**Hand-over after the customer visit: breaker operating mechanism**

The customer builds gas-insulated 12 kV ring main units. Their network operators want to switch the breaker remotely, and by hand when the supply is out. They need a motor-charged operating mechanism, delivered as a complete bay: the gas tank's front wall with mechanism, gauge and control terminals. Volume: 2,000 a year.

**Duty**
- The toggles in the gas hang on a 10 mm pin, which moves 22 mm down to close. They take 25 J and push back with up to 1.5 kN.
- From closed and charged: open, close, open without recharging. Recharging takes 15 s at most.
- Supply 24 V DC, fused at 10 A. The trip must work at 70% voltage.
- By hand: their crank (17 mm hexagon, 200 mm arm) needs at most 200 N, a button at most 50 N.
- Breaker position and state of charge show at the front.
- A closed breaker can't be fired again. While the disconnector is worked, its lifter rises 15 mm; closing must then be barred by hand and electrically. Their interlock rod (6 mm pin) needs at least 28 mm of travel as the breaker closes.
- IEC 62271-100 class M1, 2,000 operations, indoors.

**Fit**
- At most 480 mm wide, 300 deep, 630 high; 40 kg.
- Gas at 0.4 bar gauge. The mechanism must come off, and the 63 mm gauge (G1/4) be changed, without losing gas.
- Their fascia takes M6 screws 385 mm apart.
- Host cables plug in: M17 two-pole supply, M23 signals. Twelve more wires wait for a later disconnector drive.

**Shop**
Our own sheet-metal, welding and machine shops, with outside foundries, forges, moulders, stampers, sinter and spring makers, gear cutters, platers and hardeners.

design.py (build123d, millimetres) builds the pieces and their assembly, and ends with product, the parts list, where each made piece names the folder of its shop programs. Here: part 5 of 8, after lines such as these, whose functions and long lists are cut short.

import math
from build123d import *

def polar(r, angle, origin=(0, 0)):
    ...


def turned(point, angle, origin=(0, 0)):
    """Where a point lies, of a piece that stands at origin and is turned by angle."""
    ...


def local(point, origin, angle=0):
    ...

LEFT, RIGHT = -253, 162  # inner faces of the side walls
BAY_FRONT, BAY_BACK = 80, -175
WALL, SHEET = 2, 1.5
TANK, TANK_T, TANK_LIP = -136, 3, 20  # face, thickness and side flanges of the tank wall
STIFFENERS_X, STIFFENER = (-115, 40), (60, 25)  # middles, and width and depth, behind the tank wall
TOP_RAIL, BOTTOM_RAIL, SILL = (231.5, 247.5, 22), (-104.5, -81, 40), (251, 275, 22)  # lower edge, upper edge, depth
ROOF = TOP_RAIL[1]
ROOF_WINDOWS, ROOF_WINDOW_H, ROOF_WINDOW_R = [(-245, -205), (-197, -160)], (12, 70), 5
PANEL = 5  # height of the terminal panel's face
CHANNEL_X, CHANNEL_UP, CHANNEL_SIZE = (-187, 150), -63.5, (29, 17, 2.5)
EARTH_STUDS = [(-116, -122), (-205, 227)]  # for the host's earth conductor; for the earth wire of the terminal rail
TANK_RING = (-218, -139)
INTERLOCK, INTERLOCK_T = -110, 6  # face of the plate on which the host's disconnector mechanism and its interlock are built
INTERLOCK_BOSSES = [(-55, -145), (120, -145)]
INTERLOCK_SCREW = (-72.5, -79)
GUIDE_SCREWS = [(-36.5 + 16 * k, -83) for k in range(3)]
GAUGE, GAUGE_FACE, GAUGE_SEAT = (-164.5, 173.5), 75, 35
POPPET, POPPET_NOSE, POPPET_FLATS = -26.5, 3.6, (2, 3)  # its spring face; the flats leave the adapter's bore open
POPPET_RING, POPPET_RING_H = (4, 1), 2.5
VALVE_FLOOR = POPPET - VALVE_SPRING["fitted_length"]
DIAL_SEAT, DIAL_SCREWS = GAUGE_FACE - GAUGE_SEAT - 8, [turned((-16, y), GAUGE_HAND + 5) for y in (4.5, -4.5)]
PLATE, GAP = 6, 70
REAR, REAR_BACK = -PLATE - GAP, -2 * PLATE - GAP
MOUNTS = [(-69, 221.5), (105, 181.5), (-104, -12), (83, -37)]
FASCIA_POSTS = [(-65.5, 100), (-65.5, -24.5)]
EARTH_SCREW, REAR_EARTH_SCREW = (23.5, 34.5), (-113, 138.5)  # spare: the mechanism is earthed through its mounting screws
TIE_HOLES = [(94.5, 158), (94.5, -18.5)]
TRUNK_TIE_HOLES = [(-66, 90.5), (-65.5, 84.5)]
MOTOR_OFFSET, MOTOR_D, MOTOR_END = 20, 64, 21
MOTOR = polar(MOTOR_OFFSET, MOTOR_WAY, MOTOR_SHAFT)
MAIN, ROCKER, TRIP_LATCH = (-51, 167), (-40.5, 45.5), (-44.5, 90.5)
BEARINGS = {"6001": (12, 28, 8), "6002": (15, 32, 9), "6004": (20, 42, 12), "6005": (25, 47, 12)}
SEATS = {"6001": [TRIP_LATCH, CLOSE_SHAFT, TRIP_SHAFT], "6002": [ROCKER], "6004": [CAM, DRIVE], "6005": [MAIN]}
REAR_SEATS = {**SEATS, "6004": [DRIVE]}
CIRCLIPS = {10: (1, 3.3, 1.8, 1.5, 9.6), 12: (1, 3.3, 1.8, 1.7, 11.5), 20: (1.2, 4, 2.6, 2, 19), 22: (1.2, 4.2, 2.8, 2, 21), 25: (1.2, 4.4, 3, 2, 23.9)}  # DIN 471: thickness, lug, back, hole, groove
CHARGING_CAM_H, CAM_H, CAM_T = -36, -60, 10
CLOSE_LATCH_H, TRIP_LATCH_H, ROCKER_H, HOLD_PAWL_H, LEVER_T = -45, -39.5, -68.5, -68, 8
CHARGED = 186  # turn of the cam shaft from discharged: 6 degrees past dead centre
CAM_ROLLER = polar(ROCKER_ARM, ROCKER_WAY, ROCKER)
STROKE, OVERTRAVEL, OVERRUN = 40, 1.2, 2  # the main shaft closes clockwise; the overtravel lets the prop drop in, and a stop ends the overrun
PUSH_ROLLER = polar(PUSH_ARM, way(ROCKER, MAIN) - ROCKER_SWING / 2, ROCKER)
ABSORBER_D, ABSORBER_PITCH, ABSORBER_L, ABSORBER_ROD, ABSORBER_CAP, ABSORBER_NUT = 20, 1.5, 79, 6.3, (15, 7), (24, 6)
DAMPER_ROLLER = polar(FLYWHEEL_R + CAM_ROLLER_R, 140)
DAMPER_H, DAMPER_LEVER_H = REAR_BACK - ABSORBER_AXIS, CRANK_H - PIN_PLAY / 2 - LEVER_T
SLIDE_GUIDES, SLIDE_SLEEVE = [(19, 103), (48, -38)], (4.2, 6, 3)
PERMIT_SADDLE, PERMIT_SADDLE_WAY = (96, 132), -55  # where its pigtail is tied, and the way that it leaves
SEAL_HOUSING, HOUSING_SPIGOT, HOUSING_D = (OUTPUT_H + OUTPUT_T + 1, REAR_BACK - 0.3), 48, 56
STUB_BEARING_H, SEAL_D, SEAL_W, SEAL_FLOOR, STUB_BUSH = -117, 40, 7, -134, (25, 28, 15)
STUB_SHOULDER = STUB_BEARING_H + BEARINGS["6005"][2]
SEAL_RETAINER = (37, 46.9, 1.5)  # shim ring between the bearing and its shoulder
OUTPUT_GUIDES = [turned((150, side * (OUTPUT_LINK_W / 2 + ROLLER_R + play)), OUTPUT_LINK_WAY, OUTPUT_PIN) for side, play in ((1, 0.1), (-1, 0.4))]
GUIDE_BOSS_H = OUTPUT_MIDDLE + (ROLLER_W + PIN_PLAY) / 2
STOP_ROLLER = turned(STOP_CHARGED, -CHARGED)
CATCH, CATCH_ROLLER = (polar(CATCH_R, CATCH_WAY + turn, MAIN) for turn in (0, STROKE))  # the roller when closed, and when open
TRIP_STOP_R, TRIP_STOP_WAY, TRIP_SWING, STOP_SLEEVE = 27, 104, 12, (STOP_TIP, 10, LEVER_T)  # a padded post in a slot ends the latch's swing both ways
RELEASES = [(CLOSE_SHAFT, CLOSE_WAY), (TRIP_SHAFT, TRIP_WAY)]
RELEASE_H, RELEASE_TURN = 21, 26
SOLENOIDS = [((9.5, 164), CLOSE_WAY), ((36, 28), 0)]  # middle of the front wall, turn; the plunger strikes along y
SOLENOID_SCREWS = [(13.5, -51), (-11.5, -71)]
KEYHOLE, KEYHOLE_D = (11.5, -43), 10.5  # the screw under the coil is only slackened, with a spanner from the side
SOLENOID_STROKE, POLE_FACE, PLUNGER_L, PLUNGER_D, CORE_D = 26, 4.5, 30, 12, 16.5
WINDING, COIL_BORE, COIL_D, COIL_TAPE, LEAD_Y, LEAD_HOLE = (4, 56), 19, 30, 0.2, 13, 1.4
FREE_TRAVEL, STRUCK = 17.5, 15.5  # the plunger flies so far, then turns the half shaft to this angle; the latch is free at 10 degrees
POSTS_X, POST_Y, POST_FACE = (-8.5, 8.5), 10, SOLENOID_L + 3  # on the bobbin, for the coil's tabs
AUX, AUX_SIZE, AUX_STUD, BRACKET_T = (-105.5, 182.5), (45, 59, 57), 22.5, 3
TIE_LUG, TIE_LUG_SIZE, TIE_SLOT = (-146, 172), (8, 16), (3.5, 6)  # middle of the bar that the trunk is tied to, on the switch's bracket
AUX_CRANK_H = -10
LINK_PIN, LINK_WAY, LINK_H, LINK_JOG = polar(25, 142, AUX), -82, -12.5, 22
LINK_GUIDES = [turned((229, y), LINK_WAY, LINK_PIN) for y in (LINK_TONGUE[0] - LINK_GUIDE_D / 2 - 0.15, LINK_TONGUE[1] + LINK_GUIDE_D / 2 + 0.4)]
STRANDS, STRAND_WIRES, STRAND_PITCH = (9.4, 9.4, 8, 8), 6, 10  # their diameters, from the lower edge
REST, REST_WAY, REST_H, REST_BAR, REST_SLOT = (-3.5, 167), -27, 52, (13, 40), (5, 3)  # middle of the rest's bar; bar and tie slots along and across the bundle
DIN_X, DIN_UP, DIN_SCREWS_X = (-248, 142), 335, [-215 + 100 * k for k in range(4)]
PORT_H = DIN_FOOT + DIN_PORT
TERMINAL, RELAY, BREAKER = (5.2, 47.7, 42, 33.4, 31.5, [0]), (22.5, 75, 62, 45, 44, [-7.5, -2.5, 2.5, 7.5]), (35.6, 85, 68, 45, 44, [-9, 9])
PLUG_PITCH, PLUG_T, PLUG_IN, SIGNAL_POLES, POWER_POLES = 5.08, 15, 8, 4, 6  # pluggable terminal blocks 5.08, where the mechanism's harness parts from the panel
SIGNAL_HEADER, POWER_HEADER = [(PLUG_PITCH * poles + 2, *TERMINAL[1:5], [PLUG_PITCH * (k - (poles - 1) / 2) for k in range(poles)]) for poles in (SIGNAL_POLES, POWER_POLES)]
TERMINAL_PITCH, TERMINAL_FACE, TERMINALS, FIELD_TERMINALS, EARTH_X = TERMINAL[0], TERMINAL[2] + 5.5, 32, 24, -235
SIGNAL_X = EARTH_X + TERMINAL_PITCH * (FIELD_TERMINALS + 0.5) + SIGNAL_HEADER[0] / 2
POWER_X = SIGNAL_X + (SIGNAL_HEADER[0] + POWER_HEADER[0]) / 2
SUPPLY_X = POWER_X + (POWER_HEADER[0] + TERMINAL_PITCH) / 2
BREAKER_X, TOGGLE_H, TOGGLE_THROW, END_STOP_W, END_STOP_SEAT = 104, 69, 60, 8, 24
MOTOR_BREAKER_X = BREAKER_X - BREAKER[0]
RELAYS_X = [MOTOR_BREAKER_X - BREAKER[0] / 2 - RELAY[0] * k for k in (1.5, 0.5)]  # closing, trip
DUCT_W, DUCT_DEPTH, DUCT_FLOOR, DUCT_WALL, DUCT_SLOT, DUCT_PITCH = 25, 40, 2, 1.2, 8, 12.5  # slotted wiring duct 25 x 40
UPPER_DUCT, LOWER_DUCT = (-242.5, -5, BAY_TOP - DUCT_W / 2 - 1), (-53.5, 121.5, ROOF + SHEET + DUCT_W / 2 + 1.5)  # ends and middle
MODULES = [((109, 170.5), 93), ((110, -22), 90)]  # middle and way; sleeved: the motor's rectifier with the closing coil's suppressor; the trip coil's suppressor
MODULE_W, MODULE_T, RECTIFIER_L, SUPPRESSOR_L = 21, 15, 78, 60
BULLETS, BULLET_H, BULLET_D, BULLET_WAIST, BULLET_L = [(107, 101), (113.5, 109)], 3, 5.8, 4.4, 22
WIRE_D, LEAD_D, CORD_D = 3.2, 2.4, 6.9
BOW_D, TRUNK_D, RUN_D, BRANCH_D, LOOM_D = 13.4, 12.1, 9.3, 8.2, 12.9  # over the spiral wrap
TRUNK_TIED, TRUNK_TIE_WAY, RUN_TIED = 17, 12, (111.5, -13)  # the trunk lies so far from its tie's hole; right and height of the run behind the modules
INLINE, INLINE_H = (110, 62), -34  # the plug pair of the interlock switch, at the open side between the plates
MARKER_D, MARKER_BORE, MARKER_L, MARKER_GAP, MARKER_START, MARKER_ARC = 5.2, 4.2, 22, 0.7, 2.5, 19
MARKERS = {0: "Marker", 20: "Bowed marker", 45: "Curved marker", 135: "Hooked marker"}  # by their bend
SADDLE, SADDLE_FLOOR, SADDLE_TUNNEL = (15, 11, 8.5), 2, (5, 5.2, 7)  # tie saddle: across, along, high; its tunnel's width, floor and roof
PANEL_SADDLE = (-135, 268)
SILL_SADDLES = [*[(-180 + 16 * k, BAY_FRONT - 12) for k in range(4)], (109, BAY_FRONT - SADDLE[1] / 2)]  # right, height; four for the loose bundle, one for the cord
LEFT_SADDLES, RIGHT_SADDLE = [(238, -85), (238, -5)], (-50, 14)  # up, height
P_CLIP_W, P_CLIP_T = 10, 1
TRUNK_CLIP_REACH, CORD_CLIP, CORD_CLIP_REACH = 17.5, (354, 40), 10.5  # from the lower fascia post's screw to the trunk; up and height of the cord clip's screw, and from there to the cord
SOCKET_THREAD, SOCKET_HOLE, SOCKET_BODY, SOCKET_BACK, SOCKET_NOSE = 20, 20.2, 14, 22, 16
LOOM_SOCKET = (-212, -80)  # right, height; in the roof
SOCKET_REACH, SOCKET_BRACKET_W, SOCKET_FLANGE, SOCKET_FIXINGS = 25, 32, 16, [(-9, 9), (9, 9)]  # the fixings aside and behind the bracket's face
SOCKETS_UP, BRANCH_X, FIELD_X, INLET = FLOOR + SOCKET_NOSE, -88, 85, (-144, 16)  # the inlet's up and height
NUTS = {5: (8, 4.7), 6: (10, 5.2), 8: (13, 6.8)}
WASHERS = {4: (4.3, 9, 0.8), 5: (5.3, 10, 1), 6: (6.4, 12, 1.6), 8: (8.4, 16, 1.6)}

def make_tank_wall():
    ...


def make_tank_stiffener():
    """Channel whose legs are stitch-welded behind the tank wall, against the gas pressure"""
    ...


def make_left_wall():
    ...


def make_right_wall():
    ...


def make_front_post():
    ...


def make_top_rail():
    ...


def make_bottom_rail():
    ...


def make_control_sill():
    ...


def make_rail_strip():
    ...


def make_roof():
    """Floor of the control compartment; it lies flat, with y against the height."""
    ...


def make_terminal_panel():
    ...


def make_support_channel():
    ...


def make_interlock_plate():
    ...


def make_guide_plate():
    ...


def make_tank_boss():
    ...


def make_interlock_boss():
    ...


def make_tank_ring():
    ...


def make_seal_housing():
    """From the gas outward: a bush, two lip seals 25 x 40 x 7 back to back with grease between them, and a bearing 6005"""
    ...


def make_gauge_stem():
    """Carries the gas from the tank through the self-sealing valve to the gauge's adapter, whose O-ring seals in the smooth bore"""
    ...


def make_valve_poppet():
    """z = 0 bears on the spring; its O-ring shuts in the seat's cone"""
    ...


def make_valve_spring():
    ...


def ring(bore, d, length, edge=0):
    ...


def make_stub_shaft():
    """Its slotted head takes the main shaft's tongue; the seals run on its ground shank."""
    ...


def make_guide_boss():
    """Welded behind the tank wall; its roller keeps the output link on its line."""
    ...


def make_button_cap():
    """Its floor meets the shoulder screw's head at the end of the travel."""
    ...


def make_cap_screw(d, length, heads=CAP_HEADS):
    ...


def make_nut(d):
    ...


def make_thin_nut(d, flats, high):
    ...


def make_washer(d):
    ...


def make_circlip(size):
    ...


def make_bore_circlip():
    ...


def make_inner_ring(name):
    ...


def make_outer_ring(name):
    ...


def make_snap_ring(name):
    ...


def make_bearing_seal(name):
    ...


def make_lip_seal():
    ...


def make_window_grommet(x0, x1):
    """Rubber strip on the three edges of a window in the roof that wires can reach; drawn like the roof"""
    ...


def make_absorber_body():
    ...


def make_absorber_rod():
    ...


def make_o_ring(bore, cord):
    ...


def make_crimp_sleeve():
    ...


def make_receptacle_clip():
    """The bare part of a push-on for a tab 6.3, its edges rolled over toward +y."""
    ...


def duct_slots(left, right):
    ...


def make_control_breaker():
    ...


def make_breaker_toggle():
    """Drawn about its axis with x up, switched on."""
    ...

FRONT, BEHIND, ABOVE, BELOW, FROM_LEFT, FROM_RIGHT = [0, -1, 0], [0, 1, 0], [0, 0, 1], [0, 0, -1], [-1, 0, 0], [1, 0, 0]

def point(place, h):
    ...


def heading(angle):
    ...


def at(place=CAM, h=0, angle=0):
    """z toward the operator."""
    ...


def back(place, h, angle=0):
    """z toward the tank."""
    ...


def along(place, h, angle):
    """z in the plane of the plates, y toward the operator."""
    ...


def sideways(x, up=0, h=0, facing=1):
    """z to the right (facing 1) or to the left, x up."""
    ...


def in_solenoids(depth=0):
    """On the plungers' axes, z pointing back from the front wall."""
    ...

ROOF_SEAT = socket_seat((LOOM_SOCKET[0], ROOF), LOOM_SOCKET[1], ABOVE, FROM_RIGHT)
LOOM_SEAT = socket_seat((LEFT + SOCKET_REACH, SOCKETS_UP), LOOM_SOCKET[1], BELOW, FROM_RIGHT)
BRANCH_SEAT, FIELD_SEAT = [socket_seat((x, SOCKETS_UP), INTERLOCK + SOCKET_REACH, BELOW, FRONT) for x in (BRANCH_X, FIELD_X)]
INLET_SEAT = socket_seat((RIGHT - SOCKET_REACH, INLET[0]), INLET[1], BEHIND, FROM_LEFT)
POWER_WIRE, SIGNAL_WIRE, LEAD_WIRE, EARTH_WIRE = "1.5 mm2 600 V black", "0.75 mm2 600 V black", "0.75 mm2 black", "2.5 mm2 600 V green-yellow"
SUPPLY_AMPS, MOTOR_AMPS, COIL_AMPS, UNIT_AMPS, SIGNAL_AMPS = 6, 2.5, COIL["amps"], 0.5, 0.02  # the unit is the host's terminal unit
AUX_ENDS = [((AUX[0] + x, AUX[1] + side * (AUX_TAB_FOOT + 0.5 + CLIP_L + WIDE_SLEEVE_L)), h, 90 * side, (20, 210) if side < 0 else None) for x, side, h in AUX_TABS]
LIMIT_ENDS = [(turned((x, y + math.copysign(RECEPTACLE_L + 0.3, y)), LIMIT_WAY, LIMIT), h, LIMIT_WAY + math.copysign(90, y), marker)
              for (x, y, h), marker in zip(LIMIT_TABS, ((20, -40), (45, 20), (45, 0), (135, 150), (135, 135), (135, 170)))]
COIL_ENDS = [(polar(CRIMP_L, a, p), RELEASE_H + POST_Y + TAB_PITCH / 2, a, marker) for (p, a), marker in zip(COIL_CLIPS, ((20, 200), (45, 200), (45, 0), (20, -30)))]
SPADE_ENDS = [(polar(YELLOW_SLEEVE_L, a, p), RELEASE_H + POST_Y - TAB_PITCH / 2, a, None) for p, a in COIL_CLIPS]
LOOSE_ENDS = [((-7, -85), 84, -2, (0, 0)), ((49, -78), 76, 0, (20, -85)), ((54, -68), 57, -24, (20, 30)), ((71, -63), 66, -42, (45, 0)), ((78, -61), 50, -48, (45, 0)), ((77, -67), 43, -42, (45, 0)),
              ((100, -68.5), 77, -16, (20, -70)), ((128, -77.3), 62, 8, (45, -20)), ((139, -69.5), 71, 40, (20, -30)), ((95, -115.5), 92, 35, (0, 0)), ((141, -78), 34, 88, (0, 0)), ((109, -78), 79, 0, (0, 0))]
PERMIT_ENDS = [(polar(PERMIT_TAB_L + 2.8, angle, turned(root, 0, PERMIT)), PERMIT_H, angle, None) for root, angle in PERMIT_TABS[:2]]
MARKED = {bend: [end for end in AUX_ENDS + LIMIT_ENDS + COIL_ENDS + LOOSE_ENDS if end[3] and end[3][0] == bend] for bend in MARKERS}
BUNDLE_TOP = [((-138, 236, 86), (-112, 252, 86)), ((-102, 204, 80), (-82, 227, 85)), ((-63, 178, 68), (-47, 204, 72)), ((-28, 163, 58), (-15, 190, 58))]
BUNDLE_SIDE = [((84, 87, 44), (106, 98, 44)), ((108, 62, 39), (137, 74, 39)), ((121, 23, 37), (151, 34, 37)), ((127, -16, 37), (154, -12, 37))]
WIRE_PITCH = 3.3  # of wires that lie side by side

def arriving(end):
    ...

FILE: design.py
def behind(ends, length):
    """Places of crimps of that length."""
    return [along(polar(-length, angle, place), h, angle) for place, h, angle, _ in ends]


def markers(bend):
    return [along(polar(MARKER_GAP, angle, place), h, angle) * Rot(0, 0, roll) for place, h, angle, (_, roll) in MARKED[bend]]


def marker_on(end):
    bend = end[3][0]
    return f"{MARKERS[bend]}-{MARKED[bend].index(end) + 1}"


def terminal_x(number):
    return EARTH_X + TERMINAL_PITCH * number if number <= FIELD_TERMINALS else SUPPLY_X + TERMINAL_PITCH * (number - FIELD_TERMINALS - 1)


def wire_end(on, by, place, h, angle, **more):
    return {"on": on, "by": by, "at": point(place, h), "out": heading(angle), **more}


def crimped(on, by, crimp, end):
    """A wire is threaded through its marker before its terminal is crimped on."""
    return wire_end(on, by, *end[:3], drawn=crimp, fitted_in_place=bool(end[3]))


def port(on, device, x, number, side, **more):
    """A ferrule in that port of a device on the rail, above (1) or below (-1)."""
    return wire_end(on, "ferrule", (x + device[5][number], DIN_UP + side * device[1] / 2), PORT_H, 90 * side, **more)


def breaker_port(number, pole, side):
    on, x = (("Motor breaker-1", MOTOR_BREAKER_X), ("Control breaker-1", BREAKER_X))[number - 1]
    return port(on, BREAKER, x, pole, side)


def terminal_row(first):
    """One ferrule in the lower clamp of each terminal that a strand serves."""
    pins = {str(n): point((terminal_x(n), DIN_UP - TERMINAL[1] / 2), PORT_H) for n in range(first, first + STRAND_WIRES)}
    return port(f"Rail terminal-{first + STRAND_WIRES // 2}", TERMINAL, terminal_x(first + (STRAND_WIRES - 1) / 2), 0, -1, row=FROM_RIGHT, pins=pins)


def module_end(number, by, ahead, left, h=MODULE_T / 2, **more):
    middle, angle = MODULES[number]
    return wire_end(("Rectifier-1", "Suppressor-1")[number], by, turned((ahead, left), angle, middle), h, angle + 180 * (ahead < 0), **more)


def socket_end(on, socket, by, seat, **more):
    """Where the cable leaves the body of the panel socket on that seat, and enters its clamp."""
    return {"on": on, "drawn": socket, "by": by, "at": list((seat * Pos(0, 0, -SOCKET_BODY)).position), "out": list(-seat.z_axis.direction), **more}


def inline_end(side, mate):
    """Half of the plug pair X9, whose wires leave upward (1) or downward (-1)."""
    return {"by": "Mega-Fit 2", "at": point(INLINE, INLINE_H), "out": heading(90 * side), "row": FRONT, "mates": f"{mate}.X9"}


def hold(spot, direction, **how):
    """A breakout, or with tie or by a fixed point."""
    right, up, h = Vector(direction).normalized()
    return {**how, "at": point(spot, spot[2]), "along": [right, -h, up]}


def run(*via, dressed=True, **how):
    """Ends and holds by name, free lengths, and the points that the fitter leads it along."""
    return {"via": [point(item, item[2]) if isinstance(item, tuple) else item for item in via], "dressed": dressed, **how}

def mechanism_harness():
    """From two plugs on the terminal panel through the roof, round the front plate's edge to the switches, the coils and the rectifier; the branch goes down to its socket."""
    plug = lambda header, x, poles: wire_end(header, f"pluggable {PLUG_PITCH} {poles}", (x, DIN_UP - TERMINAL[1] / 2), PORT_H, -90, row=FROM_RIGHT, keyed="coding keys", after="@terminal panel")
    ends = {
        "X2": plug("Power header-1", POWER_X, POWER_POLES), "X3": plug("Signal header-1", SIGNAL_X, SIGNAL_POLES),
        "X5": socket_end("Socket bracket-2", "Branch socket-1", "M23 6", BRANCH_SEAT), "X9": inline_end(-1, "Interlock"),
        **{f"S1/{pin}": crimped("Auxiliary switch case-1", "spade 6.3", f"Wide receptacle sleeve-{n}", end) for n, (pin, end) in enumerate(zip((11, 23, 12, 24, 33, 34), AUX_ENDS), 1)},
        **{f"S2/{pin}": crimped("Limit switch case-1", "spade 4.8", f"Receptacle-{n}", end) for n, (pin, end) in enumerate(zip((12, 24, 34, 11, 23, 33), LIMIT_ENDS), 1)},
        **{name: crimped(f"Coil terminal-{n}", "spade 6.3", f"Coil receptacle sleeve-{n}", end) for n, (name, end) in enumerate(zip(("Y1/A1", "Y1/A2", "Y2/A1", "Y2/A2"), COIL_ENDS), 1)},
        "V1": module_end(0, "solder", RECTIFIER_L / 2, -4, row=FROM_RIGHT, pitch=4),
    }
    trunk_x = FASCIA_POSTS[1][0] - TRUNK_CLIP_REACH
    holds = {
        "panel": hold((*PANEL_SADDLE, PANEL + SADDLE[2] + TRUNK_D / 2), (-1, 0, 0), tie="Tie saddle-1", after="@terminal panel"),
        "window": hold((-174, 246, 25), (0, -1, 0)),
        "bracket": hold((*TIE_LUG, BRACKET_T + BOW_D / 2), (0, -1, 0), tie="Switch bracket-1"),
        "gauge": hold((-160, 129, 10), (-1, -9, 0)),
        "rise": hold((-158, 221, 33), (2, 3, 1)),
        "bow": hold((-152, 230, 36), (2, 3, 1)),
        "auxiliary": hold((-159, 108, 10), (1, -3, 0)),
        "edge": hold((*polar(-TRUNK_TIED, TRUNK_TIE_WAY, TRUNK_TIE_HOLES[0]), 0), (*polar(1, TRUNK_TIE_WAY - 90), 0), by="Trunk tie-1"),
        "limit": hold((trunk_x, 4, 0), (0, -1, 0)),
        "clip": hold((trunk_x, FASCIA_POSTS[1][1], TRUNK_D / 2 - PLATE - P_CLIP_T), (0, -1, 0), by="Trunk clip-1"),
        "trip": hold((36, -57, 0), (1, 0, 0)),
        "lower module": hold((RUN_TIED[0], TIE_HOLES[1][1], RUN_TIED[1]), (0, 1, 0), by="Module tie-2"),
        "interlock": hold((112, 10, -12), (0, 1, 0)),
        "upper module": hold((RUN_TIED[0], TIE_HOLES[0][1], RUN_TIED[1]), (0, 1, 0), by="Module tie-1"),
        "closing": hold((114, 190, -12), (0, 1, 0)),
    }
    runs = [
        run("X2", 92, (POWER_X, 290, PORT_H), (-74, 270, 22), "panel"),
        run("X3", 60, (SIGNAL_X, 290, PORT_H), (-104, 278, 28), (-122, 268, 20), "panel"),
        # trunk, run and branch
        run("panel", 55, (-174, 266, 23), "window", 84, (-173, 230, 23), (-159, 207, 15), (-146, 190, 10), "bracket", cover="spiral"),
        run("bracket", 46, (-146, 160, 10), (-159, 138, 10), "gauge"), run("gauge", 21, "auxiliary", cover="ties"),
        run("auxiliary", 100, (-149, 90, 9), (-133, 84, 8), (-116, 93, 6), (-102, 102, 4), (-90, 99, 1), "edge", 83, (-82, 76, 1), "limit", 28, "clip", cover="spiral"),
        run("clip", 141, (-82, -43, -1), (-69, -56, 0), (-45, -57, 0), "trip", 99, (74, -57, -1), (90, -50, -8), (108, -38, -13), "lower module", 29, "interlock", 149, (116, 45, -12), (114, 116, -13), "upper module", 33, "closing", cover="spiral"),
        run("clip", 167, (-84, -44, -1), (-95, -56, -2), (-98, -63, -22), (-96, -68, -50), (-91, -84, -74), (BRANCH_X, -108, INTERLOCK + SOCKET_REACH), "X5", cover="spiral"),
        # auxiliary switch
        run("window", 70, (-174, 237, 25), *arriving(AUX_ENDS[4]), "S1/33"),
        run("window", 72, (-174, 237, 25), *arriving(AUX_ENDS[5]), "S1/34"),
        run("bracket", 62, (-147, 183, 13), (-153, 190, 25), (-162, 204, 30), "rise"), run("rise", 11, "bow", cover="ties"),
        run("bow", 42, *arriving(AUX_ENDS[2]), "S1/12"),
        run("bow", 68, (-145, 240, 39), (-120, 241, 40), *arriving(AUX_ENDS[3]), "S1/24"),
        run("auxiliary", 90, (-151, 95, 18), (-137, 95, 26), *arriving(AUX_ENDS[0]), "S1/11"),
        run("auxiliary", 126, (-151, 93, 17), (-135, 88, 22), (-117, 88, 31), (-100, 93, 38), *arriving(AUX_ENDS[1]), "S1/23"),
        # limit switch
        run("clip", 116, (-85, -11, 0), (-90, 8, 9), (-90, 28, 13), (-80, 46, 15), *arriving(LIMIT_ENDS[0]), "S2/12"),
        run("clip", 130, (-88, -10, 2), (-95, 10, 8), (-94, 31, 17), (-85, 46, 22), *arriving(LIMIT_ENDS[1]), "S2/24"),
        run("clip", 103, (-83, -10, 1), (-86, 8, 9), (-85, 26, 9), (-82, 39, 9), *arriving(LIMIT_ENDS[2]), "S2/34"),
        run("limit", 132, (-88, -6, -1), (-100, -8, 4), (-98, -6, 20), (-70, -8, 26), (-56, -20, 29), *arriving(LIMIT_ENDS[3]), "S2/11"),
        run("limit", 142, (-87, -8, -2), (-100, -12, 2), (-98, -10, 21), (-70, -10, 29), (-54, -21, 34), *arriving(LIMIT_ENDS[4]), "S2/23"),
        run("clip", 112, (-87, -15, 0), (-93, -12, 9), (-85, -12, 18), (-66, -12, 15), (-55, -21, 14), *arriving(LIMIT_ENDS[5]), "S2/33"),
        # trip coil, interlock switch, rectifier, closing coil
        run("trip", 110, (48, -62, 6), (58, -76, 16), (62, -92, 26), (52, -93, 35), *arriving(COIL_ENDS[2]), "Y2/A1"),
        run("trip", 85, (46, -63, 5), (52, -76, 13), (55, -89, 20), *arriving(COIL_ENDS[3]), "Y2/A2"),
        run("interlock", 49, (112, 20, -12), (INLINE[0], 32, INLINE_H), "X9"),
        run("closing", 65, (119, 205, -18), (121, 224, -10), (114, 225, 2), "V1"),
        run("closing", 117, (114, 208, -14), (117, 231, -11), (117, 230, 24), *arriving(COIL_ENDS[0]), "Y1/A1"),
        run("closing", 124, (111, 208, -14), (113, 235, -12), (113, 235, 22), *arriving(COIL_ENDS[1]), "Y1/A2"),
    ]
    wires = [
        *[[*wire, POWER_WIRE, MOTOR_AMPS] for wire in (("M+", "X2.5", "S2/11.1"), ("M run", "S2/12.1", "V1.1"), ("M-", "V1.2", "X2.6"))],
        *[[*wire, POWER_WIRE, COIL_AMPS] for wire in (("close", "X2.1", "S1/11.1"), ("close 1", "S1/12.1", "S2/23.1"), ("close 2", "S2/24.1", "X9.1"), ("Y1+", "X9.2", "Y1/A1.1"), ("C-", "Y1/A2.1", "X2.3"),
                                                      ("trip", "X2.2", "S1/23.1"), ("Y2+", "S1/24.1", "Y2/A1.1"), ("C-", "Y2/A2.1", "X2.4"))],
        *[[*wire, SIGNAL_WIRE, UNIT_AMPS] for wire in (("C+", "X3.3", "X5.1"), ("C-", "X3.4", "X5.2"))],
        *[[*wire, SIGNAL_WIRE, SIGNAL_AMPS] for wire in (("closed a", "X3.1", "S1/33.1"), ("closed b", "X3.2", "S1/34.1"), ("charged a", "S2/33.1", "X5.3"), ("charged b", "S2/34.1", "X5.4"))],
    ]
    return {"name": "Mechanism", "after": "Branch socket-1", "ends": ends, "holds": holds, "runs": runs, "wires": wires}


def interlock_harness():
    """The interlock switch lies between the plates, out of a hand's reach: it gets its pigtail while the rear plate is bare"""
    tabs = {f"S3/{pin}": crimped("Interlock switch case-1", "spade 4.8", f"Interlock receptacle-{n}", end) for n, (pin, end) in enumerate(zip((11, 14), PERMIT_ENDS), 1)}
    return {"name": "Interlock", "after": "Interlock receptacle-2", "ends": {**tabs, "X9": inline_end(1, "Mechanism")},
            "holds": {"saddle": hold((*PERMIT_SADDLE, REAR + SADDLE[2] + WIRE_D), (*polar(1, PERMIT_SADDLE_WAY), 0), tie="Tie saddle-2")},
            "runs": [run("saddle", 70, (108, 106, -50), "X9", cover="ties"),
                     run("saddle", 99, (74, 140, -58), (50, 122, -51), (36, 110, -52), *arriving(PERMIT_ENDS[0]), "S3/11"),
                     run("saddle", 31, "S3/14")],
            "wires": [[*wire, POWER_WIRE, COIL_AMPS] for wire in (("close 2", "X9.1", "S3/11.1"), ("Y1+", "S3/14.1", "X9.2"))]}


def motor_harness():
    """The rectifier's white lead and its black one, in a white sleeve, meet the motor's in the bullet connectors."""
    bullet = lambda n, side: wire_end(f"Bullet connector-{n + 1}", "bullet", polar(BULLET_L / 2, 90 * side, BULLETS[n]), BULLET_H, 90 * side, drawn=f"Bullet connector-{n + 1}")
    motor = lambda x: wire_end("Motor case-1", "lead", (x, MOTOR[1] - MOTOR_D / 2), 6, -90)
    return {"name": "Motor", "after": "Bullet connector-1",
            "ends": {"V1/+": module_end(0, "lead", -RECTIFIER_L / 2, 1, 4.5), "V1/-": module_end(0, "lead", -RECTIFIER_L / 2, -5, 4.5), "M1/+": motor(69), "M1/-": motor(74),
                     "X6/1 socket": bullet(0, 1), "X6/2 socket": bullet(1, 1), "X6/1 pin": bullet(0, -1), "X6/2 pin": bullet(1, -1)},
            "holds": {"sleeve": hold((123, 132, 12), (5, 4, 3))},
            "runs": [run("V1/+", 20, "X6/1 socket"),
                     run("V1/-", 89, (121, 110, 4), (123, 111, -12), (125, 147, -1), (128, 140, 12), "sleeve"), run("sleeve", 19, (BULLETS[1][0], 124, BULLET_H), "X6/2 socket", cover="white sleeve"),
                     run("X6/1 pin", 100, (110, 68, 6), (108, 47, 10), (92, 32, 10), (74, 41, 8), "M1/+", dressed=False),
                     run("X6/2 pin", 102, (114, 67, 9), (108, 44, 13), (95, 35, 13), (80, 42, 10), "M1/-", dressed=False)],
            "wires": [["M1+", "V1/+.1", "X6/1 socket.1", "0.75 mm2 white", MOTOR_AMPS], ["M1+", "X6/1 pin.1", "M1/+.1", "0.75 mm2 red", MOTOR_AMPS],
                      ["M1-", "V1/-.1", "X6/2 socket.1", LEAD_WIRE, MOTOR_AMPS], ["M1-", "X6/2 pin.1", "M1/-.1", LEAD_WIRE, MOTOR_AMPS]]}


def suppressor_harness():
    """Each suppressor's own leads go to the rear tabs of its coil, and carry current only as the coil is switched off."""
    tabs = {name: crimped(f"Coil terminal-{n}", "spade 6.3", f"Yellow receptacle sleeve-{n}", end) for n, (name, end) in enumerate(zip(("Y1/A1", "Y1/A2", "Y2/A1", "Y2/A2"), SPADE_ENDS), 1)}
    return {"name": "Suppressors", "after": "Branch socket-1",
            "ends": {**tabs, "V1/1": module_end(0, "lead", RECTIFIER_L / 2, 6), "V1/2": module_end(0, "lead", RECTIFIER_L / 2, 2.5),
                     "V2/1": module_end(1, "lead", -SUPPRESSOR_L / 2, -1.5), "V2/2": module_end(1, "lead", -SUPPRESSOR_L / 2, 1.5)},
            "runs": [run("V1/1", 38, (99, 221, 10), *arriving(SPADE_ENDS[0]), "Y1/A1"),
                     run("V1/2", 66, (103, 234, 8), (87, 240, 11), *arriving(SPADE_ENDS[1]), "Y1/A2"),
                     run("V2/1", 128, (109, -69, 7), (88, -85, 7), (34, -85, 8), *arriving(SPADE_ENDS[2]), "Y2/A1"),
                     run("V2/2", 104, (106, -67, 8), (86, -82, 9), (48, -82, 10), *arriving(SPADE_ENDS[3]), "Y2/A2")],
            "wires": [[net, f"V{n}/{k}.1", f"Y{n}/A{k}.1", LEAD_WIRE, COIL_AMPS] for n in (1, 2) for k, net in ((1, f"Y{n}+"), (2, "C-"))]}


def winding_harness(n):
    """Both ends of a winding pass the bobbin's block and are soldered to its tabs; they carry pulses only."""
    place, a = SOLENOIDS[n - 1]
    ends = {}
    for k, x in enumerate(POSTS_X, 1):
        ends[f"winding {k}"] = wire_end(f"Coil-{n}", "lead", turned((x, -WINDING[1]), a, place), RELEASE_H + LEAD_Y, a - 90)
        ends[f"A{k}"] = wire_end(f"Coil terminal-{2 * n - 2 + k}", "solder", turned((x, -POST_FACE), a, place), RELEASE_H + LEAD_Y, a + 90)
    return {"name": f"Winding Y{n}", "after": f"Tab screw-{2 * n}", "ends": ends, "runs": [run(f"winding {k}", POST_FACE - WINDING[1] - 1, f"A{k}") for k in (1, 2)],
            "wires": [[net, f"winding {k}.1", f"A{k}.1", "0.2 mm2 enamel brown", COIL_AMPS] for k, net in ((1, f"Y{n}+"), (2, "C-"))]}


def into_duct(end, row, tier):
    """From a port between two fingers of the duct on its side, or in at the duct's end, to a lane: its row counts from the rail, its tier from the ports' height."""
    x, side = end["at"][0], round(end["out"][2])
    left, right, middle = UPPER_DUCT if side > 0 else LOWER_DUCT
    wall, lane = middle - side * DUCT_W / 2, (middle + side * (WIRE_PITCH * row - 0.4), PORT_H + WIRE_PITCH * tier)
    if x > right:
        return [(x, *lane)]
    slot, play = min(duct_slots(left, right), key=lambda slot: abs(slot - x)), (DUCT_SLOT - WIRE_D) / 2 - 0.3
    gap = min(max(x, slot - play), slot + play)
    return [(x, wall - side * 7, PORT_H), (gap, wall - side * 1.7, PORT_H), (gap, *lane)]


def panel_harness():
    """Single wires with ferrules, one to a clamp, laid in the ducts while the terminal panel is on the bench"""
    relay = lambda n, number, side: port(("Closing relay-1", "Trip relay-1")[n - 1], RELAY, RELAYS_X[n - 1], number, side)
    ports = {
        **{f"X1/{n}{clamp}": port(f"Rail terminal-{n}", TERMINAL, terminal_x(n), 0, side) for n in range(1, TERMINALS + 1) for clamp, side in (("a", 1), ("b", -1))},
        **{f"X2/{k + 1}": port("Power header-1", POWER_HEADER, POWER_X, k, 1) for k in range(POWER_POLES)},
        **{f"X3/{k + 1}": port("Signal header-1", SIGNAL_HEADER, SIGNAL_X, k, 1) for k in range(SIGNAL_POLES)},
        **{f"Q{n}/{2 + 2 * pole}": breaker_port(n, pole, -1) for n in (1, 2) for pole in (0, 1)},
        "K1/A1": relay(1, 0, 1), "K1/18": relay(1, 2, 1), "K1/A2": relay(1, 0, -1), "K1/15": relay(1, 2, -1),
        "K2/A1": relay(2, 0, 1), "K2/14": relay(2, 2, 1), "K2/A2": relay(2, 0, -1), "K2/12": relay(2, 2, -1), "K2/11": relay(2, 3, -1),
    }
    motor, coil, unit, signal = (POWER_WIRE, MOTOR_AMPS), (POWER_WIRE, COIL_AMPS), (SIGNAL_WIRE, UNIT_AMPS), (SIGNAL_WIRE, SIGNAL_AMPS)
    control = (POWER_WIRE, COIL_AMPS + UNIT_AMPS)
    table = [  # net, from, to, wire, lane, length
        ("close command", "X1/20a", "K1/A1", signal, (0, 0), 169),
        ("trip command", "X1/21a", "K2/A1", signal, (2, 0), 195),
        ("closed a", "X1/22a", "X3/1", signal, (0, -3), 65),
        ("closed b", "X1/23a", "X3/2", signal, (0, 2), 56),
        ("C-", "X1/24a", "X1/25a", signal, (0, 3), 104),
        ("C-", "X3/4", "X1/26a", unit, (1, -1), 87),
        ("C+", "X3/3", "X1/29a", unit, (2, -2), 125),
        ("close", "X2/1", "K1/18", coil, (1, 0), 134),
        ("trip", "X2/2", "K2/14", coil, (3, 0), 161),
        ("C-", "X2/3", "X1/27a", coil, (1, -2), 79),
        ("C-", "X2/4", "X1/28a", coil, (2, 3), 84),
        ("M+", "X2/5", "X1/31a", motor, (2, -4), 98),
        ("M-", "X2/6", "X1/32a", motor, (2, 2), 98),
        ("C-", "X1/25b", "Q2/4", control, (0, 3), 228),
        ("C-", "X1/26b", "K2/A2", signal, (0, -3), 146),
        ("C-", "X1/27b", "K1/A2", signal, (1, 1), 124),
        ("C+", "X1/29b", "Q2/2", control, (1, 2), 194),
        ("C+", "X1/30b", "K2/11", coil, (1, -1), 147),
        ("M+", "X1/31b", "Q1/2", motor, (1, -2), 152),
        ("M-", "X1/32b", "Q1/4", motor, (2, 0), 162),
        ("no trip", "K1/15", "K2/12", coil, (1, 0), 82),
    ]
    duct = lambda name: {"in": "Upper duct-1" if ports[name]["out"][2] > 0 else "Lower duct-1"}
    return {"name": "Panel", "after": "Minus bridge-1", "ends": {name: ports[name] for row in table for name in row[1:3]},
            "runs": [run(a, length, *into_duct(ports[a], *lane), *into_duct(ports[b], *lane)[::-1], b, **duct(a)) for _, a, b, _, lane, length in table],
            "wires": [[net, f"{a}.1", f"{b}.1", *wire] for net, a, b, wire, _, _ in table]}


def supply_harness():
    """The cord hangs free from its tie on the sill to the supply plug. Each core shares a twin ferrule in Q2 with the link to Q1."""
    x, up, h = RIGHT - P_CLIP_T - CORD_D / 2, CORD_CLIP[0], CORD_CLIP[1] + CORD_CLIP_REACH
    poles = [("+24V", 1, 1, "brown"), ("0V", 2, 3, "blue")]  # net, pin, clamp, colour
    return {"name": "Supply", "after": "Supply plug-1",
            "ends": {"X0": socket_end("Socket bracket-4", "Supply plug-1", "M17 2", INLET_SEAT), "strip": {"by": "strip", "at": point((x, up + 14), h), "along": ABOVE},
                     **{f"Q{n}/{1 + 2 * pole}": breaker_port(n, pole, 1) for n in (1, 2) for pole in (0, 1)}},
            "holds": {"sill": hold((SILL_SADDLES[-1][0], SILL[1] + sum(SADDLE_TUNNEL[1:]) / 2, BAY_FRONT + CORD_D / 2), (1, 4, 0), tie="Tie saddle-7"), "clip": hold((x, up, h), (0, 1, 0), by="Cord clip-1")},
            "runs": [run("X0", 475, (125, -135, 70), (105, -104, 85), (100, -87, 85), (87, -38, 83), (80, 11, 82), (78, 60, 82), (81, 118, 84), (89, 178, 86), (101, 241, 86), "sill", 100, (134, 311, 70), "clip", 14, "strip", dressed=False),
                     run("strip", 100, (x, 396, h), (111, 397, 42), (95, 393, PORT_H), "Q2/1"), run("strip", 74, (x, 391, h), (113, 392, PORT_H), "Q2/3"),
                     run("Q2/1", 48, (95, 391, PORT_H), (77, 391, 37), (59.4, 391, PORT_H), "Q1/1"), run("Q2/3", 57, (113, 397, PORT_H), (77.4, 397, PORT_H), "Q1/3")],
            "cables": [{"kind": "2x1.5 cable", "d": CORD_D, "from": "X0", "to": "strip", "cores": [[net, str(pin), str(pin), colour, SUPPLY_AMPS] for net, pin, _, colour in poles]}],
            "wires": [[net, start, end, f"1.5 mm2 {colour}", amps] for net, pin, clamp, colour in poles
                      for start, end, amps in ((f"strip.{pin}", f"Q2/{clamp}.1", SUPPLY_AMPS), (f"Q2/{clamp}.1", f"Q1/{clamp}.1", MOTOR_AMPS))]}


def earth_harness():
    """From the tank's stud along the left wall and through the roof's left window to the rail"""
    x = LEFT + SADDLE[2] + 2
    return {"name": "Earth", "after": "Washer M6-7",
            "ends": {"stud": wire_end("Earth stud-2", "ring M6", EARTH_STUDS[1], TANK + 2.4, 180, row=FRONT), "PE": port("Earth terminal-1", TERMINAL, EARTH_X, 0, -1, after="@terminal panel")},
            "holds": {name: hold((x, *place), (0, 0, 1), tie=f"Tie saddle-{n}") for n, name, place in zip((8, 9), ("rear", "front"), LEFT_SADDLES)},
            "runs": [run("stud", 61, (-227, 227, TANK + 4.2), (-230, 229, -110), (-241, 237, -97), "rear", 80, "front", 97, (-240, 238, 5), (-235, 239, 26), (EARTH_X, 290, PORT_H), "PE")],
            "wires": [["PE", "stud.1", "PE.1", EARTH_WIRE]]}


def strand_ties(*numbers):
    """Both ties of each of those strands, counted from 1 at the bundle's lower edge."""
    ties = {}
    for n in numbers:
        (x, h), r = SILL_SADDLES[n - 1], STRANDS[n - 1] / 2
        ties[f"sill {n}"] = hold((x, SILL[1] + SADDLE[2] + r, h), (0, 0, 1), tie=f"Tie saddle-{2 + n}")
        ties[f"rest {n}"] = hold((*turned((0, STRAND_PITCH * (n - 2.5)), REST_WAY, REST), REST_H + r), (*polar(1, REST_WAY), 0), tie="Bundle rest-1")
    return ties


def between_edges(edges, first, last, layer=0):
    """Way in the loose bundle that goes from the first to the last share of its width, so many wires toward the operator."""
    shares = [first + (last - first) * n / (len(edges) - 1) for n in range(len(edges))]
    return [tuple(Vector(low) + (Vector(high) - Vector(low)) * share + Vector(0, 0, WIRE_PITCH * layer)) for (low, high), share in zip(edges, shares)]


def strand(number):
    """Its way over the sill and the top rail to the rest."""
    x, up, share = SILL_SADDLES[number - 1][0], SILL[1] + SADDLE[2] + STRANDS[number - 1] / 2, (number - 1) / (len(STRANDS) - 1)
    return [(x, up, BAY_FRONT + 3), (x + 4, up - 9, BAY_FRONT + 12), *between_edges(BUNDLE_TOP, share, share)]


def disconnector_harness():
    """Twelve wires of the loose bundle wait on the bottom rail, with pins and markers, for the disconnector's mechanism. They are dead until the host wires the upper clamps of terminals 1 to 12."""
    side = lambda *lane: between_edges(BUNDLE_SIDE, *lane)
    tails = [  # by terminal: pin, length, way
        (6, 255, [*side(0, 0, 0), (122, -46, 39), (113, -67, 42)]),
        (5, 260, [*side(0.2, 0.13, 0), (125, -44, 43), (116, -63, 49)]),
        (3, 290, [*side(0.4, 0.26, 0), (129, -46, 45), (116, -69, 54), (98, -77, 58)]),
        (10, 285, [(66, 92, 48), (76, 73, 48), (90, 55, 50), (113, 21, 55), (133, -14, 64), (141, -45, 78), (139, -70, 88), (130, -89, 91)]),
        (1, 345, [*side(0.1, 0.1, 2), (125, -42, 56), (112, -61, 66), (92, -73, 75), (72, -78, 81), (45, -85, 84)]),
        (2, 290, [*side(0.3, 0.3, 2), (129, -44, 55), (114, -66, 68), (96, -77, 71)]),
        (11, 230, side(0.6, 0.45, 0)),
        (4, 280, [*side(0.7, 0.45, 1), (133, -46, 52), (118, -69, 62)]),
        (7, 265, [*side(0.5, 0.6, 2), (145, -44, 60), (139, -64, 66)]),
        (8, 255, side(0.9, 0.75, 0.5)),
        (9, 245, side(0.8, 0.9, 2)),
        (12, 300, [*side(1.1, 1.05, 1), (157, -44, 48), (156, -68, 58), (151, -77, 73)]),
    ]
    rows = ["X1/1-6", "X1/7-12"]
    return {"name": "Disconnector", "after": "Pin terminal-10",
            "ends": {rows[0]: terminal_row(1), rows[1]: terminal_row(7), **{f"P{n}": crimped(f"Pin terminal-{n}", "ferrule", f"Pin terminal sleeve-{n}", end) for n, end in enumerate(LOOSE_ENDS, 1)}},
            "holds": {**strand_ties(1, 2), "fan 1": hold((56, 121, 52), (6, -7, -1)), "fan 2": hold((66, 127, 53), (7, -6, -1))},
            "runs": [run("X1/1-6", 73, (terminal_x(3.5), 289, PORT_H), (-180, 289, 50), "sill 1", 241, *strand(1), "rest 1", 76, (9, 144, 57), (43, 134, 54), "fan 1"),
                     run("X1/7-12", 62, (terminal_x(9.5), 289, PORT_H), (-164, 289, 46), "sill 2", 228, *strand(2), "rest 2", 82, (14, 153, 57), (48, 143, 56), "fan 2"),
                     *[run(f"fan {k // STRAND_WIRES + 1}", length, *way, arriving(LOOSE_ENDS[pin - 1])[0], f"P{pin}", dressed=False) for k, (pin, length, way) in enumerate(tails)]],
            "wires": [[f"D{k + 1}", f"{rows[k // STRAND_WIRES]}.{k + 1}", f"P{pin}.1", POWER_WIRE] for k, (pin, _, _) in enumerate(tails)]}


def field_harness():
    """The other twelve go on to the field socket: seven spares for the disconnector's signals, both commands, the position contact, and the commands' minus."""
    rows, nets = ["X1/13-18", "X1/19-24"], [*[f"spare {k}" for k in range(1, 8)], "close command", "trip command", "closed a", "closed b", "C-"]
    return {"name": "Field", "after": "Loom socket-3",
            "ends": {rows[0]: terminal_row(13), rows[1]: terminal_row(19), "X4": socket_end("Socket bracket-3", "Loom socket-3", "M23 12", FIELD_SEAT, keyed="insert turned to coding 2")},
            "holds": {**strand_ties(3, 4), "wall": hold((RIGHT - SADDLE[2] - LOOM_D / 2, *RIGHT_SADDLE), (0, -1, 0), tie="Tie saddle-10")},
            "runs": [run("X1/13-18", 54, (terminal_x(15.5), 288, PORT_H), (-148, 289, 59), "sill 3", 214, *strand(3), "rest 3", 290, (17, 163, 56), (47, 145, 44), (92, 101, 34), (124, 68, 32), (140, 29, 27), (147, -26, 14), "wall"),
                     run("X1/19-24", 54, (terminal_x(21.5), 288, PORT_H), (-132, 289, 59), "sill 4", 200, *strand(4), "rest 4", 300, (24, 170, 57), (55, 147, 48), (102, 102, 35), (135, 71, 31), (150, 32, 27), (147, -26, 14), "wall"),
                     run("wall", 178, (146, -88, 13), (120, -98, -40), (FIELD_X, -104, INTERLOCK + SOCKET_REACH), "X4", cover="spiral")],
            "wires": [[net, f"{rows[k // STRAND_WIRES]}.{13 + k}", f"X4.{k + 1}", SIGNAL_WIRE, SIGNAL_AMPS] for k, net in enumerate(nets)]}


def loom_harness():
    """The left loom takes twelve of the host's lines, of 1 A at most, through the bay to the cable compartment, pin to pin."""
    way = [(x, up, LOOM_SOCKET[1]) for x, up in ((-210, 194), (-202, 132), (-198, 82), (-204, 23), (-215, -32), (-226, -85))]
    return {"name": "Loom", "after": "Loom socket-2",
            "ends": {"X7": socket_end("Roof-1", "Loom socket-1", "M23 12", ROOF_SEAT), "X8": socket_end("Socket bracket-1", "Loom socket-2", "M23 12", LOOM_SEAT)},
            "runs": [run("X7", 372, *way, "X8", dressed=False, cover="spiral")],
            "wires": [[f"L{n}", f"X7.{n}", f"X8.{n}", SIGNAL_WIRE, 1] for n in range(1, 13)]}


# ================================================================ the product's lists
YELLOW_ZINC, PALE_ZINC = "#b5ab80 zinc steel", "#cfc8ac zinc steel"
ABSORBER = "industrial shock absorber M20 x 1.5, stroke 12.5, 41 N m"
CLOSED = {"main shaft": -STROKE}


def copies(name, *numbers):
    return [f"{name}-{n}" for n in numbers]


def every(name, count):
    return copies(name, *range(1, count + 1))


def made(material, finish, *names):
    return {name: {"folder": name.lower().replace(" ", "_"), "material": material, "finish": finish} for name in names}


def unit(name, material, finish, grams, **more):
    return {"bought": name, "material": material, "finish": finish, "grams": grams, **more}


def thread(male, d, pitch, start, end):
    return {"male": male, "d": d, "pitch": pitch, "from": list(start), "to": list(end)}


def hinge(name, place, h, on="frame", **more):
    return {"name": name, "type": "hinge", "on": on, "moves": name, "at": point(place, h), "axis": FRONT, **more}


def slide(name, place, h, axis, travel, **more):
    return {"name": name, "type": "slide", "on": "frame", "moves": name, "at": point(place, h), "axis": axis, "range": travel, **more}


def put(names, source=None, travel=40):
    step = {"put": [names] if isinstance(names, str) else names}
    return {**step, "from": source, "travel": travel} if source else step


def put_by(name, *path):
    return {"put": [name], "path": list(path)}


def group(name, *steps):
    return {"group": name, "steps": list(steps)}


def bearing(name, number):
    return [f"Outer ring {name}-{number}", f"Inner ring {name}-{number}"]


def rear_bearing(name, number):
    return [f"Grooved ring {name}-{number}", f"Inner ring {name}-{len(SEATS[name]) + number}"]


def needle_roller(n):
    return group(f"roller {n}", put(f"Cam roller-{n}"), put(f"Roller needle bearing-{n}", FRONT))


def stretched(copy, first, start, second, end, h):
    return {"copy": copy, "from": [first, point(start, h)], "to": [second, point(end, h)]}


def solenoid_steps(n):
    ahead, astern, pair = heading(SOLENOIDS[n - 1][1] + 90), heading(SOLENOIDS[n - 1][1] - 90), (2 * n - 1, 2 * n)
    x, up = turned(local(SOLENOID_SCREWS[0], KEYHOLE), SOLENOIDS[n - 1][1])
    return [
        group(f"yoke {n}", put(f"Solenoid frame-{n}"), put(f"Solenoid end plate-{n}", astern, 25)),
        group(f"coil {n}", put(f"Bobbin-{n}"), *[{"put": [f"{name}-{n}"], "in_place": "wound"} for name in ("Coil", "Coil tape")]),
        group(f"pole {n}", put(f"Pole-{n}"), put([f"Rod bush-{n}", f"Plunger pad-{n}"], astern, 20)),
        group(f"sleeve {n}", put(f"Plunger sleeve-{n}"), put(f"Rod bush-{n + 2}", astern, 10), put(f"Plunger pad-{n + 2}", ahead)),
        group(f"plunger {n}", put(f"Plunger-{n}"), put(f"Plunger rod-{n}", ahead, 80), put(f"Spring pin-{n}", FRONT, 15)),
        # The sleeve is glued in on the rod, which lines up both bushes.
        group(f"solenoid {n}", put(f"@yoke {n}"), put(f"@coil {n}", FRONT, 60), put(f"@pole {n}", astern, 110),
              put(f"Plunger spring-{n}", astern, 110), put(f"@plunger {n}", astern, 130), put(f"@sleeve {n}", astern, 110), put(f"Lock nut M4-{n}", ahead, 12), put(f"Plunger cap-{n}", ahead, 12),
              put(copies("Coil terminal", *pair), astern, 60), put(copies("Tab screw", *pair), astern, 60)),
        put(f"Washer M5-{5 + n}", FRONT), put(f"Foot screw-{n}", FRONT), put_by(f"@solenoid {n}", [x, 0, up], [0, -70, 0]), put(f"Screw M5x8-{n}", FRONT, 12)]


def pushed_on(name, ends, sleeved=False):
    """Receptacles, which come crimped to their wires, go onto their tabs."""
    return [put([f"{name}-{n}", f"{name} sleeve-{n}"][:1 + sleeved], heading(end[2]), 9) for n, end in enumerate(ends, 1)]


def laid_loose(n):
    """A loose pin and its marker come from the front; those that hang behind the bottom rail are lowered into place."""
    end = LOOSE_ENDS[n - 1]
    path = [[0, 0, 20]] * (end[1] < BAY_FRONT - BOTTOM_RAIL[2]) + [[0, end[1] - 130, 0]]
    return [{"put": names, "path": path} for names in ([f"Pin terminal-{n}", f"Pin terminal sleeve-{n}"], [marker_on(end)])]

def release_steps(n):
    out = heading(RELEASES[n - 1][1] - 90)
    return [put(f"Push plate-{n}", out, 8), put(f"Stud-{n}", out, 14), put(f"Nut M5-{4 + n}", out, 34), put(f"Nut M5-{6 + n}", out, 26), put(f"Striker-{n}", out, 22)]


def step(move, seconds):
    return {"move": move, "seconds": seconds}


def fired(name):
    return {f"{name} plunger": SOLENOID_STROKE, f"{name} half shaft": STRUCK}


def charging(start, seconds, held):
    """Up to dead centre and past it; the spring pulls the cam onto its latch while the pawl lifts, and the gear runs out."""
    end = start + CHARGED
    return [step({"charging gear": end - 1, "cam shaft": end - 1, **held}, seconds), step({"cam shaft": end, "drive pawl": -12, **held}, 0.1), step({"charging gear": end + 6, **held}, 0.1)]


def closing(start, held, let_go):
    """The release is held until the stop roller has passed the latch; the cam's ramp sets the main shaft down on the prop."""
    peak = STROKE + OVERTRAVEL
    return [step({"cam shaft": start + cam, "main shaft": -main, **release}, seconds)
            for cam, main, release, seconds in ((255, 21, held, 0.25), (285, 35.5, let_go, 0.15), (310, peak, {}, 0.15), (324, peak, {}, 0.1), (340, STROKE, {}, 0.1), (360, STROKE, {}, 0.15))]


def opening(held, let_go):
    """The main crank throws the trip latch out, and its spring brings it back."""
    return [step({**held, **CLOSED, "trip latch": TRIP_SWING}, 0.1), step({**held, "main shaft": 0}, 0.2), step({**held, "trip latch": 0}, 0.1), step(let_go, 0.2)]


if __name__ == "__main__":
    screw = {size: make_cap_screw(*size) for size in ((5, 8), (5, 10), (5, 16), (5, 20), (6, 10), (6, 16), (6, 25), (8, 20))}
    nut, washer = {d: make_nut(d) for d in NUTS}, {d: make_washer(d) for d in WASHERS}
    circlip = {size: make_circlip(size) for size in CIRCLIPS}
    inner, outer, seal = ({name: make(name) for name in BEARINGS} for make in (make_inner_ring, make_outer_ring, make_bearing_seal))
    each = lambda piece, places: [place * piece for place in places]
    walls = ((LEFT - WALL, -1), (RIGHT + WALL, 1))  # outer faces
    link_face = LINK_H - LINK_JOG + 2.3
    rollers = [back(STOP_ROLLER, CHARGING_CAM_H), *[back(p, GUIDE_BOSS_H) for p in OUTPUT_GUIDES]]
    cam_rollers = [at(CAM_ROLLER, ROCKER_H + LEVER_T), at(PUSH_ROLLER, ROCKER_H + LEVER_T), at(CATCH_ROLLER, CAM_H + CAM_T), at(DAMPER_ROLLER, DAMPER_LEVER_H + LEVER_T)]
    absorber, absorber_rod, absorber_nut = make_absorber_body(), make_absorber_rod(), make_thin_nut(ABSORBER_D, *ABSORBER_NUT)
    snap_rings = lambda name: each(make_snap_ring(name), [at(p, REAR) for p in REAR_SEATS[name]])
    control_breaker, toggle = make_control_breaker(), make_breaker_toggle()
    m6_seats, guide_seats = [(EARTH_SCREW, 0), (INTERLOCK_SCREW, INTERLOCK)], [(p, INTERLOCK + BRACKET_T) for p in GUIDE_SCREWS]
    m8_seats = [*[(p, REAR) for p in MOUNTS], *[(p, INTERLOCK) for p in INTERLOCK_BOSSES]]
    m4_seats = [at(LINK_GUIDES[0], link_face), back(AUX, AUX_CRANK_H), *[back(p, REAR_BACK - SLIDE_SLEEVE[2]) for p in SLIDE_GUIDES]]
    posts = [place * Pos(x, POST_Y, 0) for place in in_solenoids(POST_FACE) for x in POSTS_X]
    panel_saddle, plate_saddle, sill_saddles = at(PANEL_SADDLE, PANEL, 90), at(PERMIT_SADDLE, REAR, PERMIT_SADDLE_WAY + 90), [Pos(*point((x, SILL[1]), h)) for x, h in SILL_SADDLES]
    wall_saddles = [*[sideways(LEFT, *p) for p in LEFT_SADDLES], sideways(RIGHT, *RIGHT_SADDLE, -1) * Rot(0, 0, 90)]
    in_saddles = lambda *saddles: [place * Pos(0, 0, SADDLE_FLOOR) for place in saddles]
    clip, crimp = make_receptacle_clip(), make_crimp_sleeve()
    cap, dial = make_button_cap(), GAUGE_SEAT + DIAL_SEAT + 1

    assembly = Compound(children=[
        at(h=TANK) * make_tank_wall(),  # Tank wall-1
        *each(make_tank_stiffener(), [at((x, 0), TANK - TANK_T) for x in STIFFENERS_X]),  # Tank stiffener
        sideways(LEFT - WALL) * make_left_wall(),  # Left wall-1
        sideways(RIGHT) * make_right_wall(),  # Right wall-1
        *each(make_front_post(), [sideways(LEFT), sideways(RIGHT - WALL)]),  # Front post
        at(h=BAY_FRONT) * make_top_rail(),  # Top rail-1
        at(h=BAY_FRONT) * make_bottom_rail(),  # Bottom rail-1
        at(h=BAY_FRONT) * make_control_sill(),  # Control sill-1
        Pos(*point((0, BOTTOM_RAIL[1]), BAY_FRONT - 3)) * make_rail_strip(),  # Rail strip-1
        Pos(*point((0, ROOF), 0)) * make_roof(),  # Roof-1
        Pos(*point((0, ROOF), 0)) * make_window_grommet(*ROOF_WINDOWS[1]),  # Window grommet-1
        Pos(*point((0, ROOF), 0)) * make_window_grommet(*ROOF_WINDOWS[0]),  # Left window grommet-1
        at(h=PANEL) * make_terminal_panel(),  # Terminal panel-1
        at((0, CHANNEL_UP), TANK) * make_support_channel(),  # Support channel-1
        at(h=INTERLOCK) * make_interlock_plate(),  # Interlock plate-1
        at(h=INTERLOCK) * make_guide_plate(),  # Guide plate-1
        *each(make_tank_boss(), [at(p, TANK) for p in MOUNTS]),  # Tank boss
        *each(make_interlock_boss(), [at(p, TANK) for p in INTERLOCK_BOSSES]),  # Interlock boss
        *each(make_guide_boss(), [at(p, GUIDE_BOSS_H) for p in OUTPUT_GUIDES]),  # Guide boss
        at(TANK_RING, TANK) * make_tank_ring(),  # Tank ring-1
        at(MAIN) * make_seal_housing(),  # Seal housing-1
        *each(make_lip_seal(), [back(MAIN, SEAL_FLOOR + SEAL_W), at(MAIN, SEAL_FLOOR + SEAL_W)]),  # Lip seal
        at(MAIN, SEAL_HOUSING[0] + 1) * ring(*STUB_BUSH, 0.3),  # Stub bush-1
        back(MAIN, STUB_BEARING_H) * ring(*SEAL_RETAINER),  # Seal retainer-1
        at(MAIN, 0, 90) * make_stub_shaft(),  # Stub shaft-1
        back(MAIN, STUB_BEARING_H) * circlip[25],  # Circlip 25-1
        at(MAIN, STUB_SHOULDER) * make_bore_circlip(),  # Bore circlip-1
        at(GAUGE) * make_gauge_stem(),  # Gauge stem-1
        at(GAUGE, VALVE_FLOOR) * make_valve_spring(),  # Valve spring-1
        at(GAUGE, POPPET) * make_valve_poppet(),  # Valve poppet-1
        at(GAUGE, POPPET + POPPET_RING_H) * make_o_ring(*POPPET_RING),  # Poppet ring-1
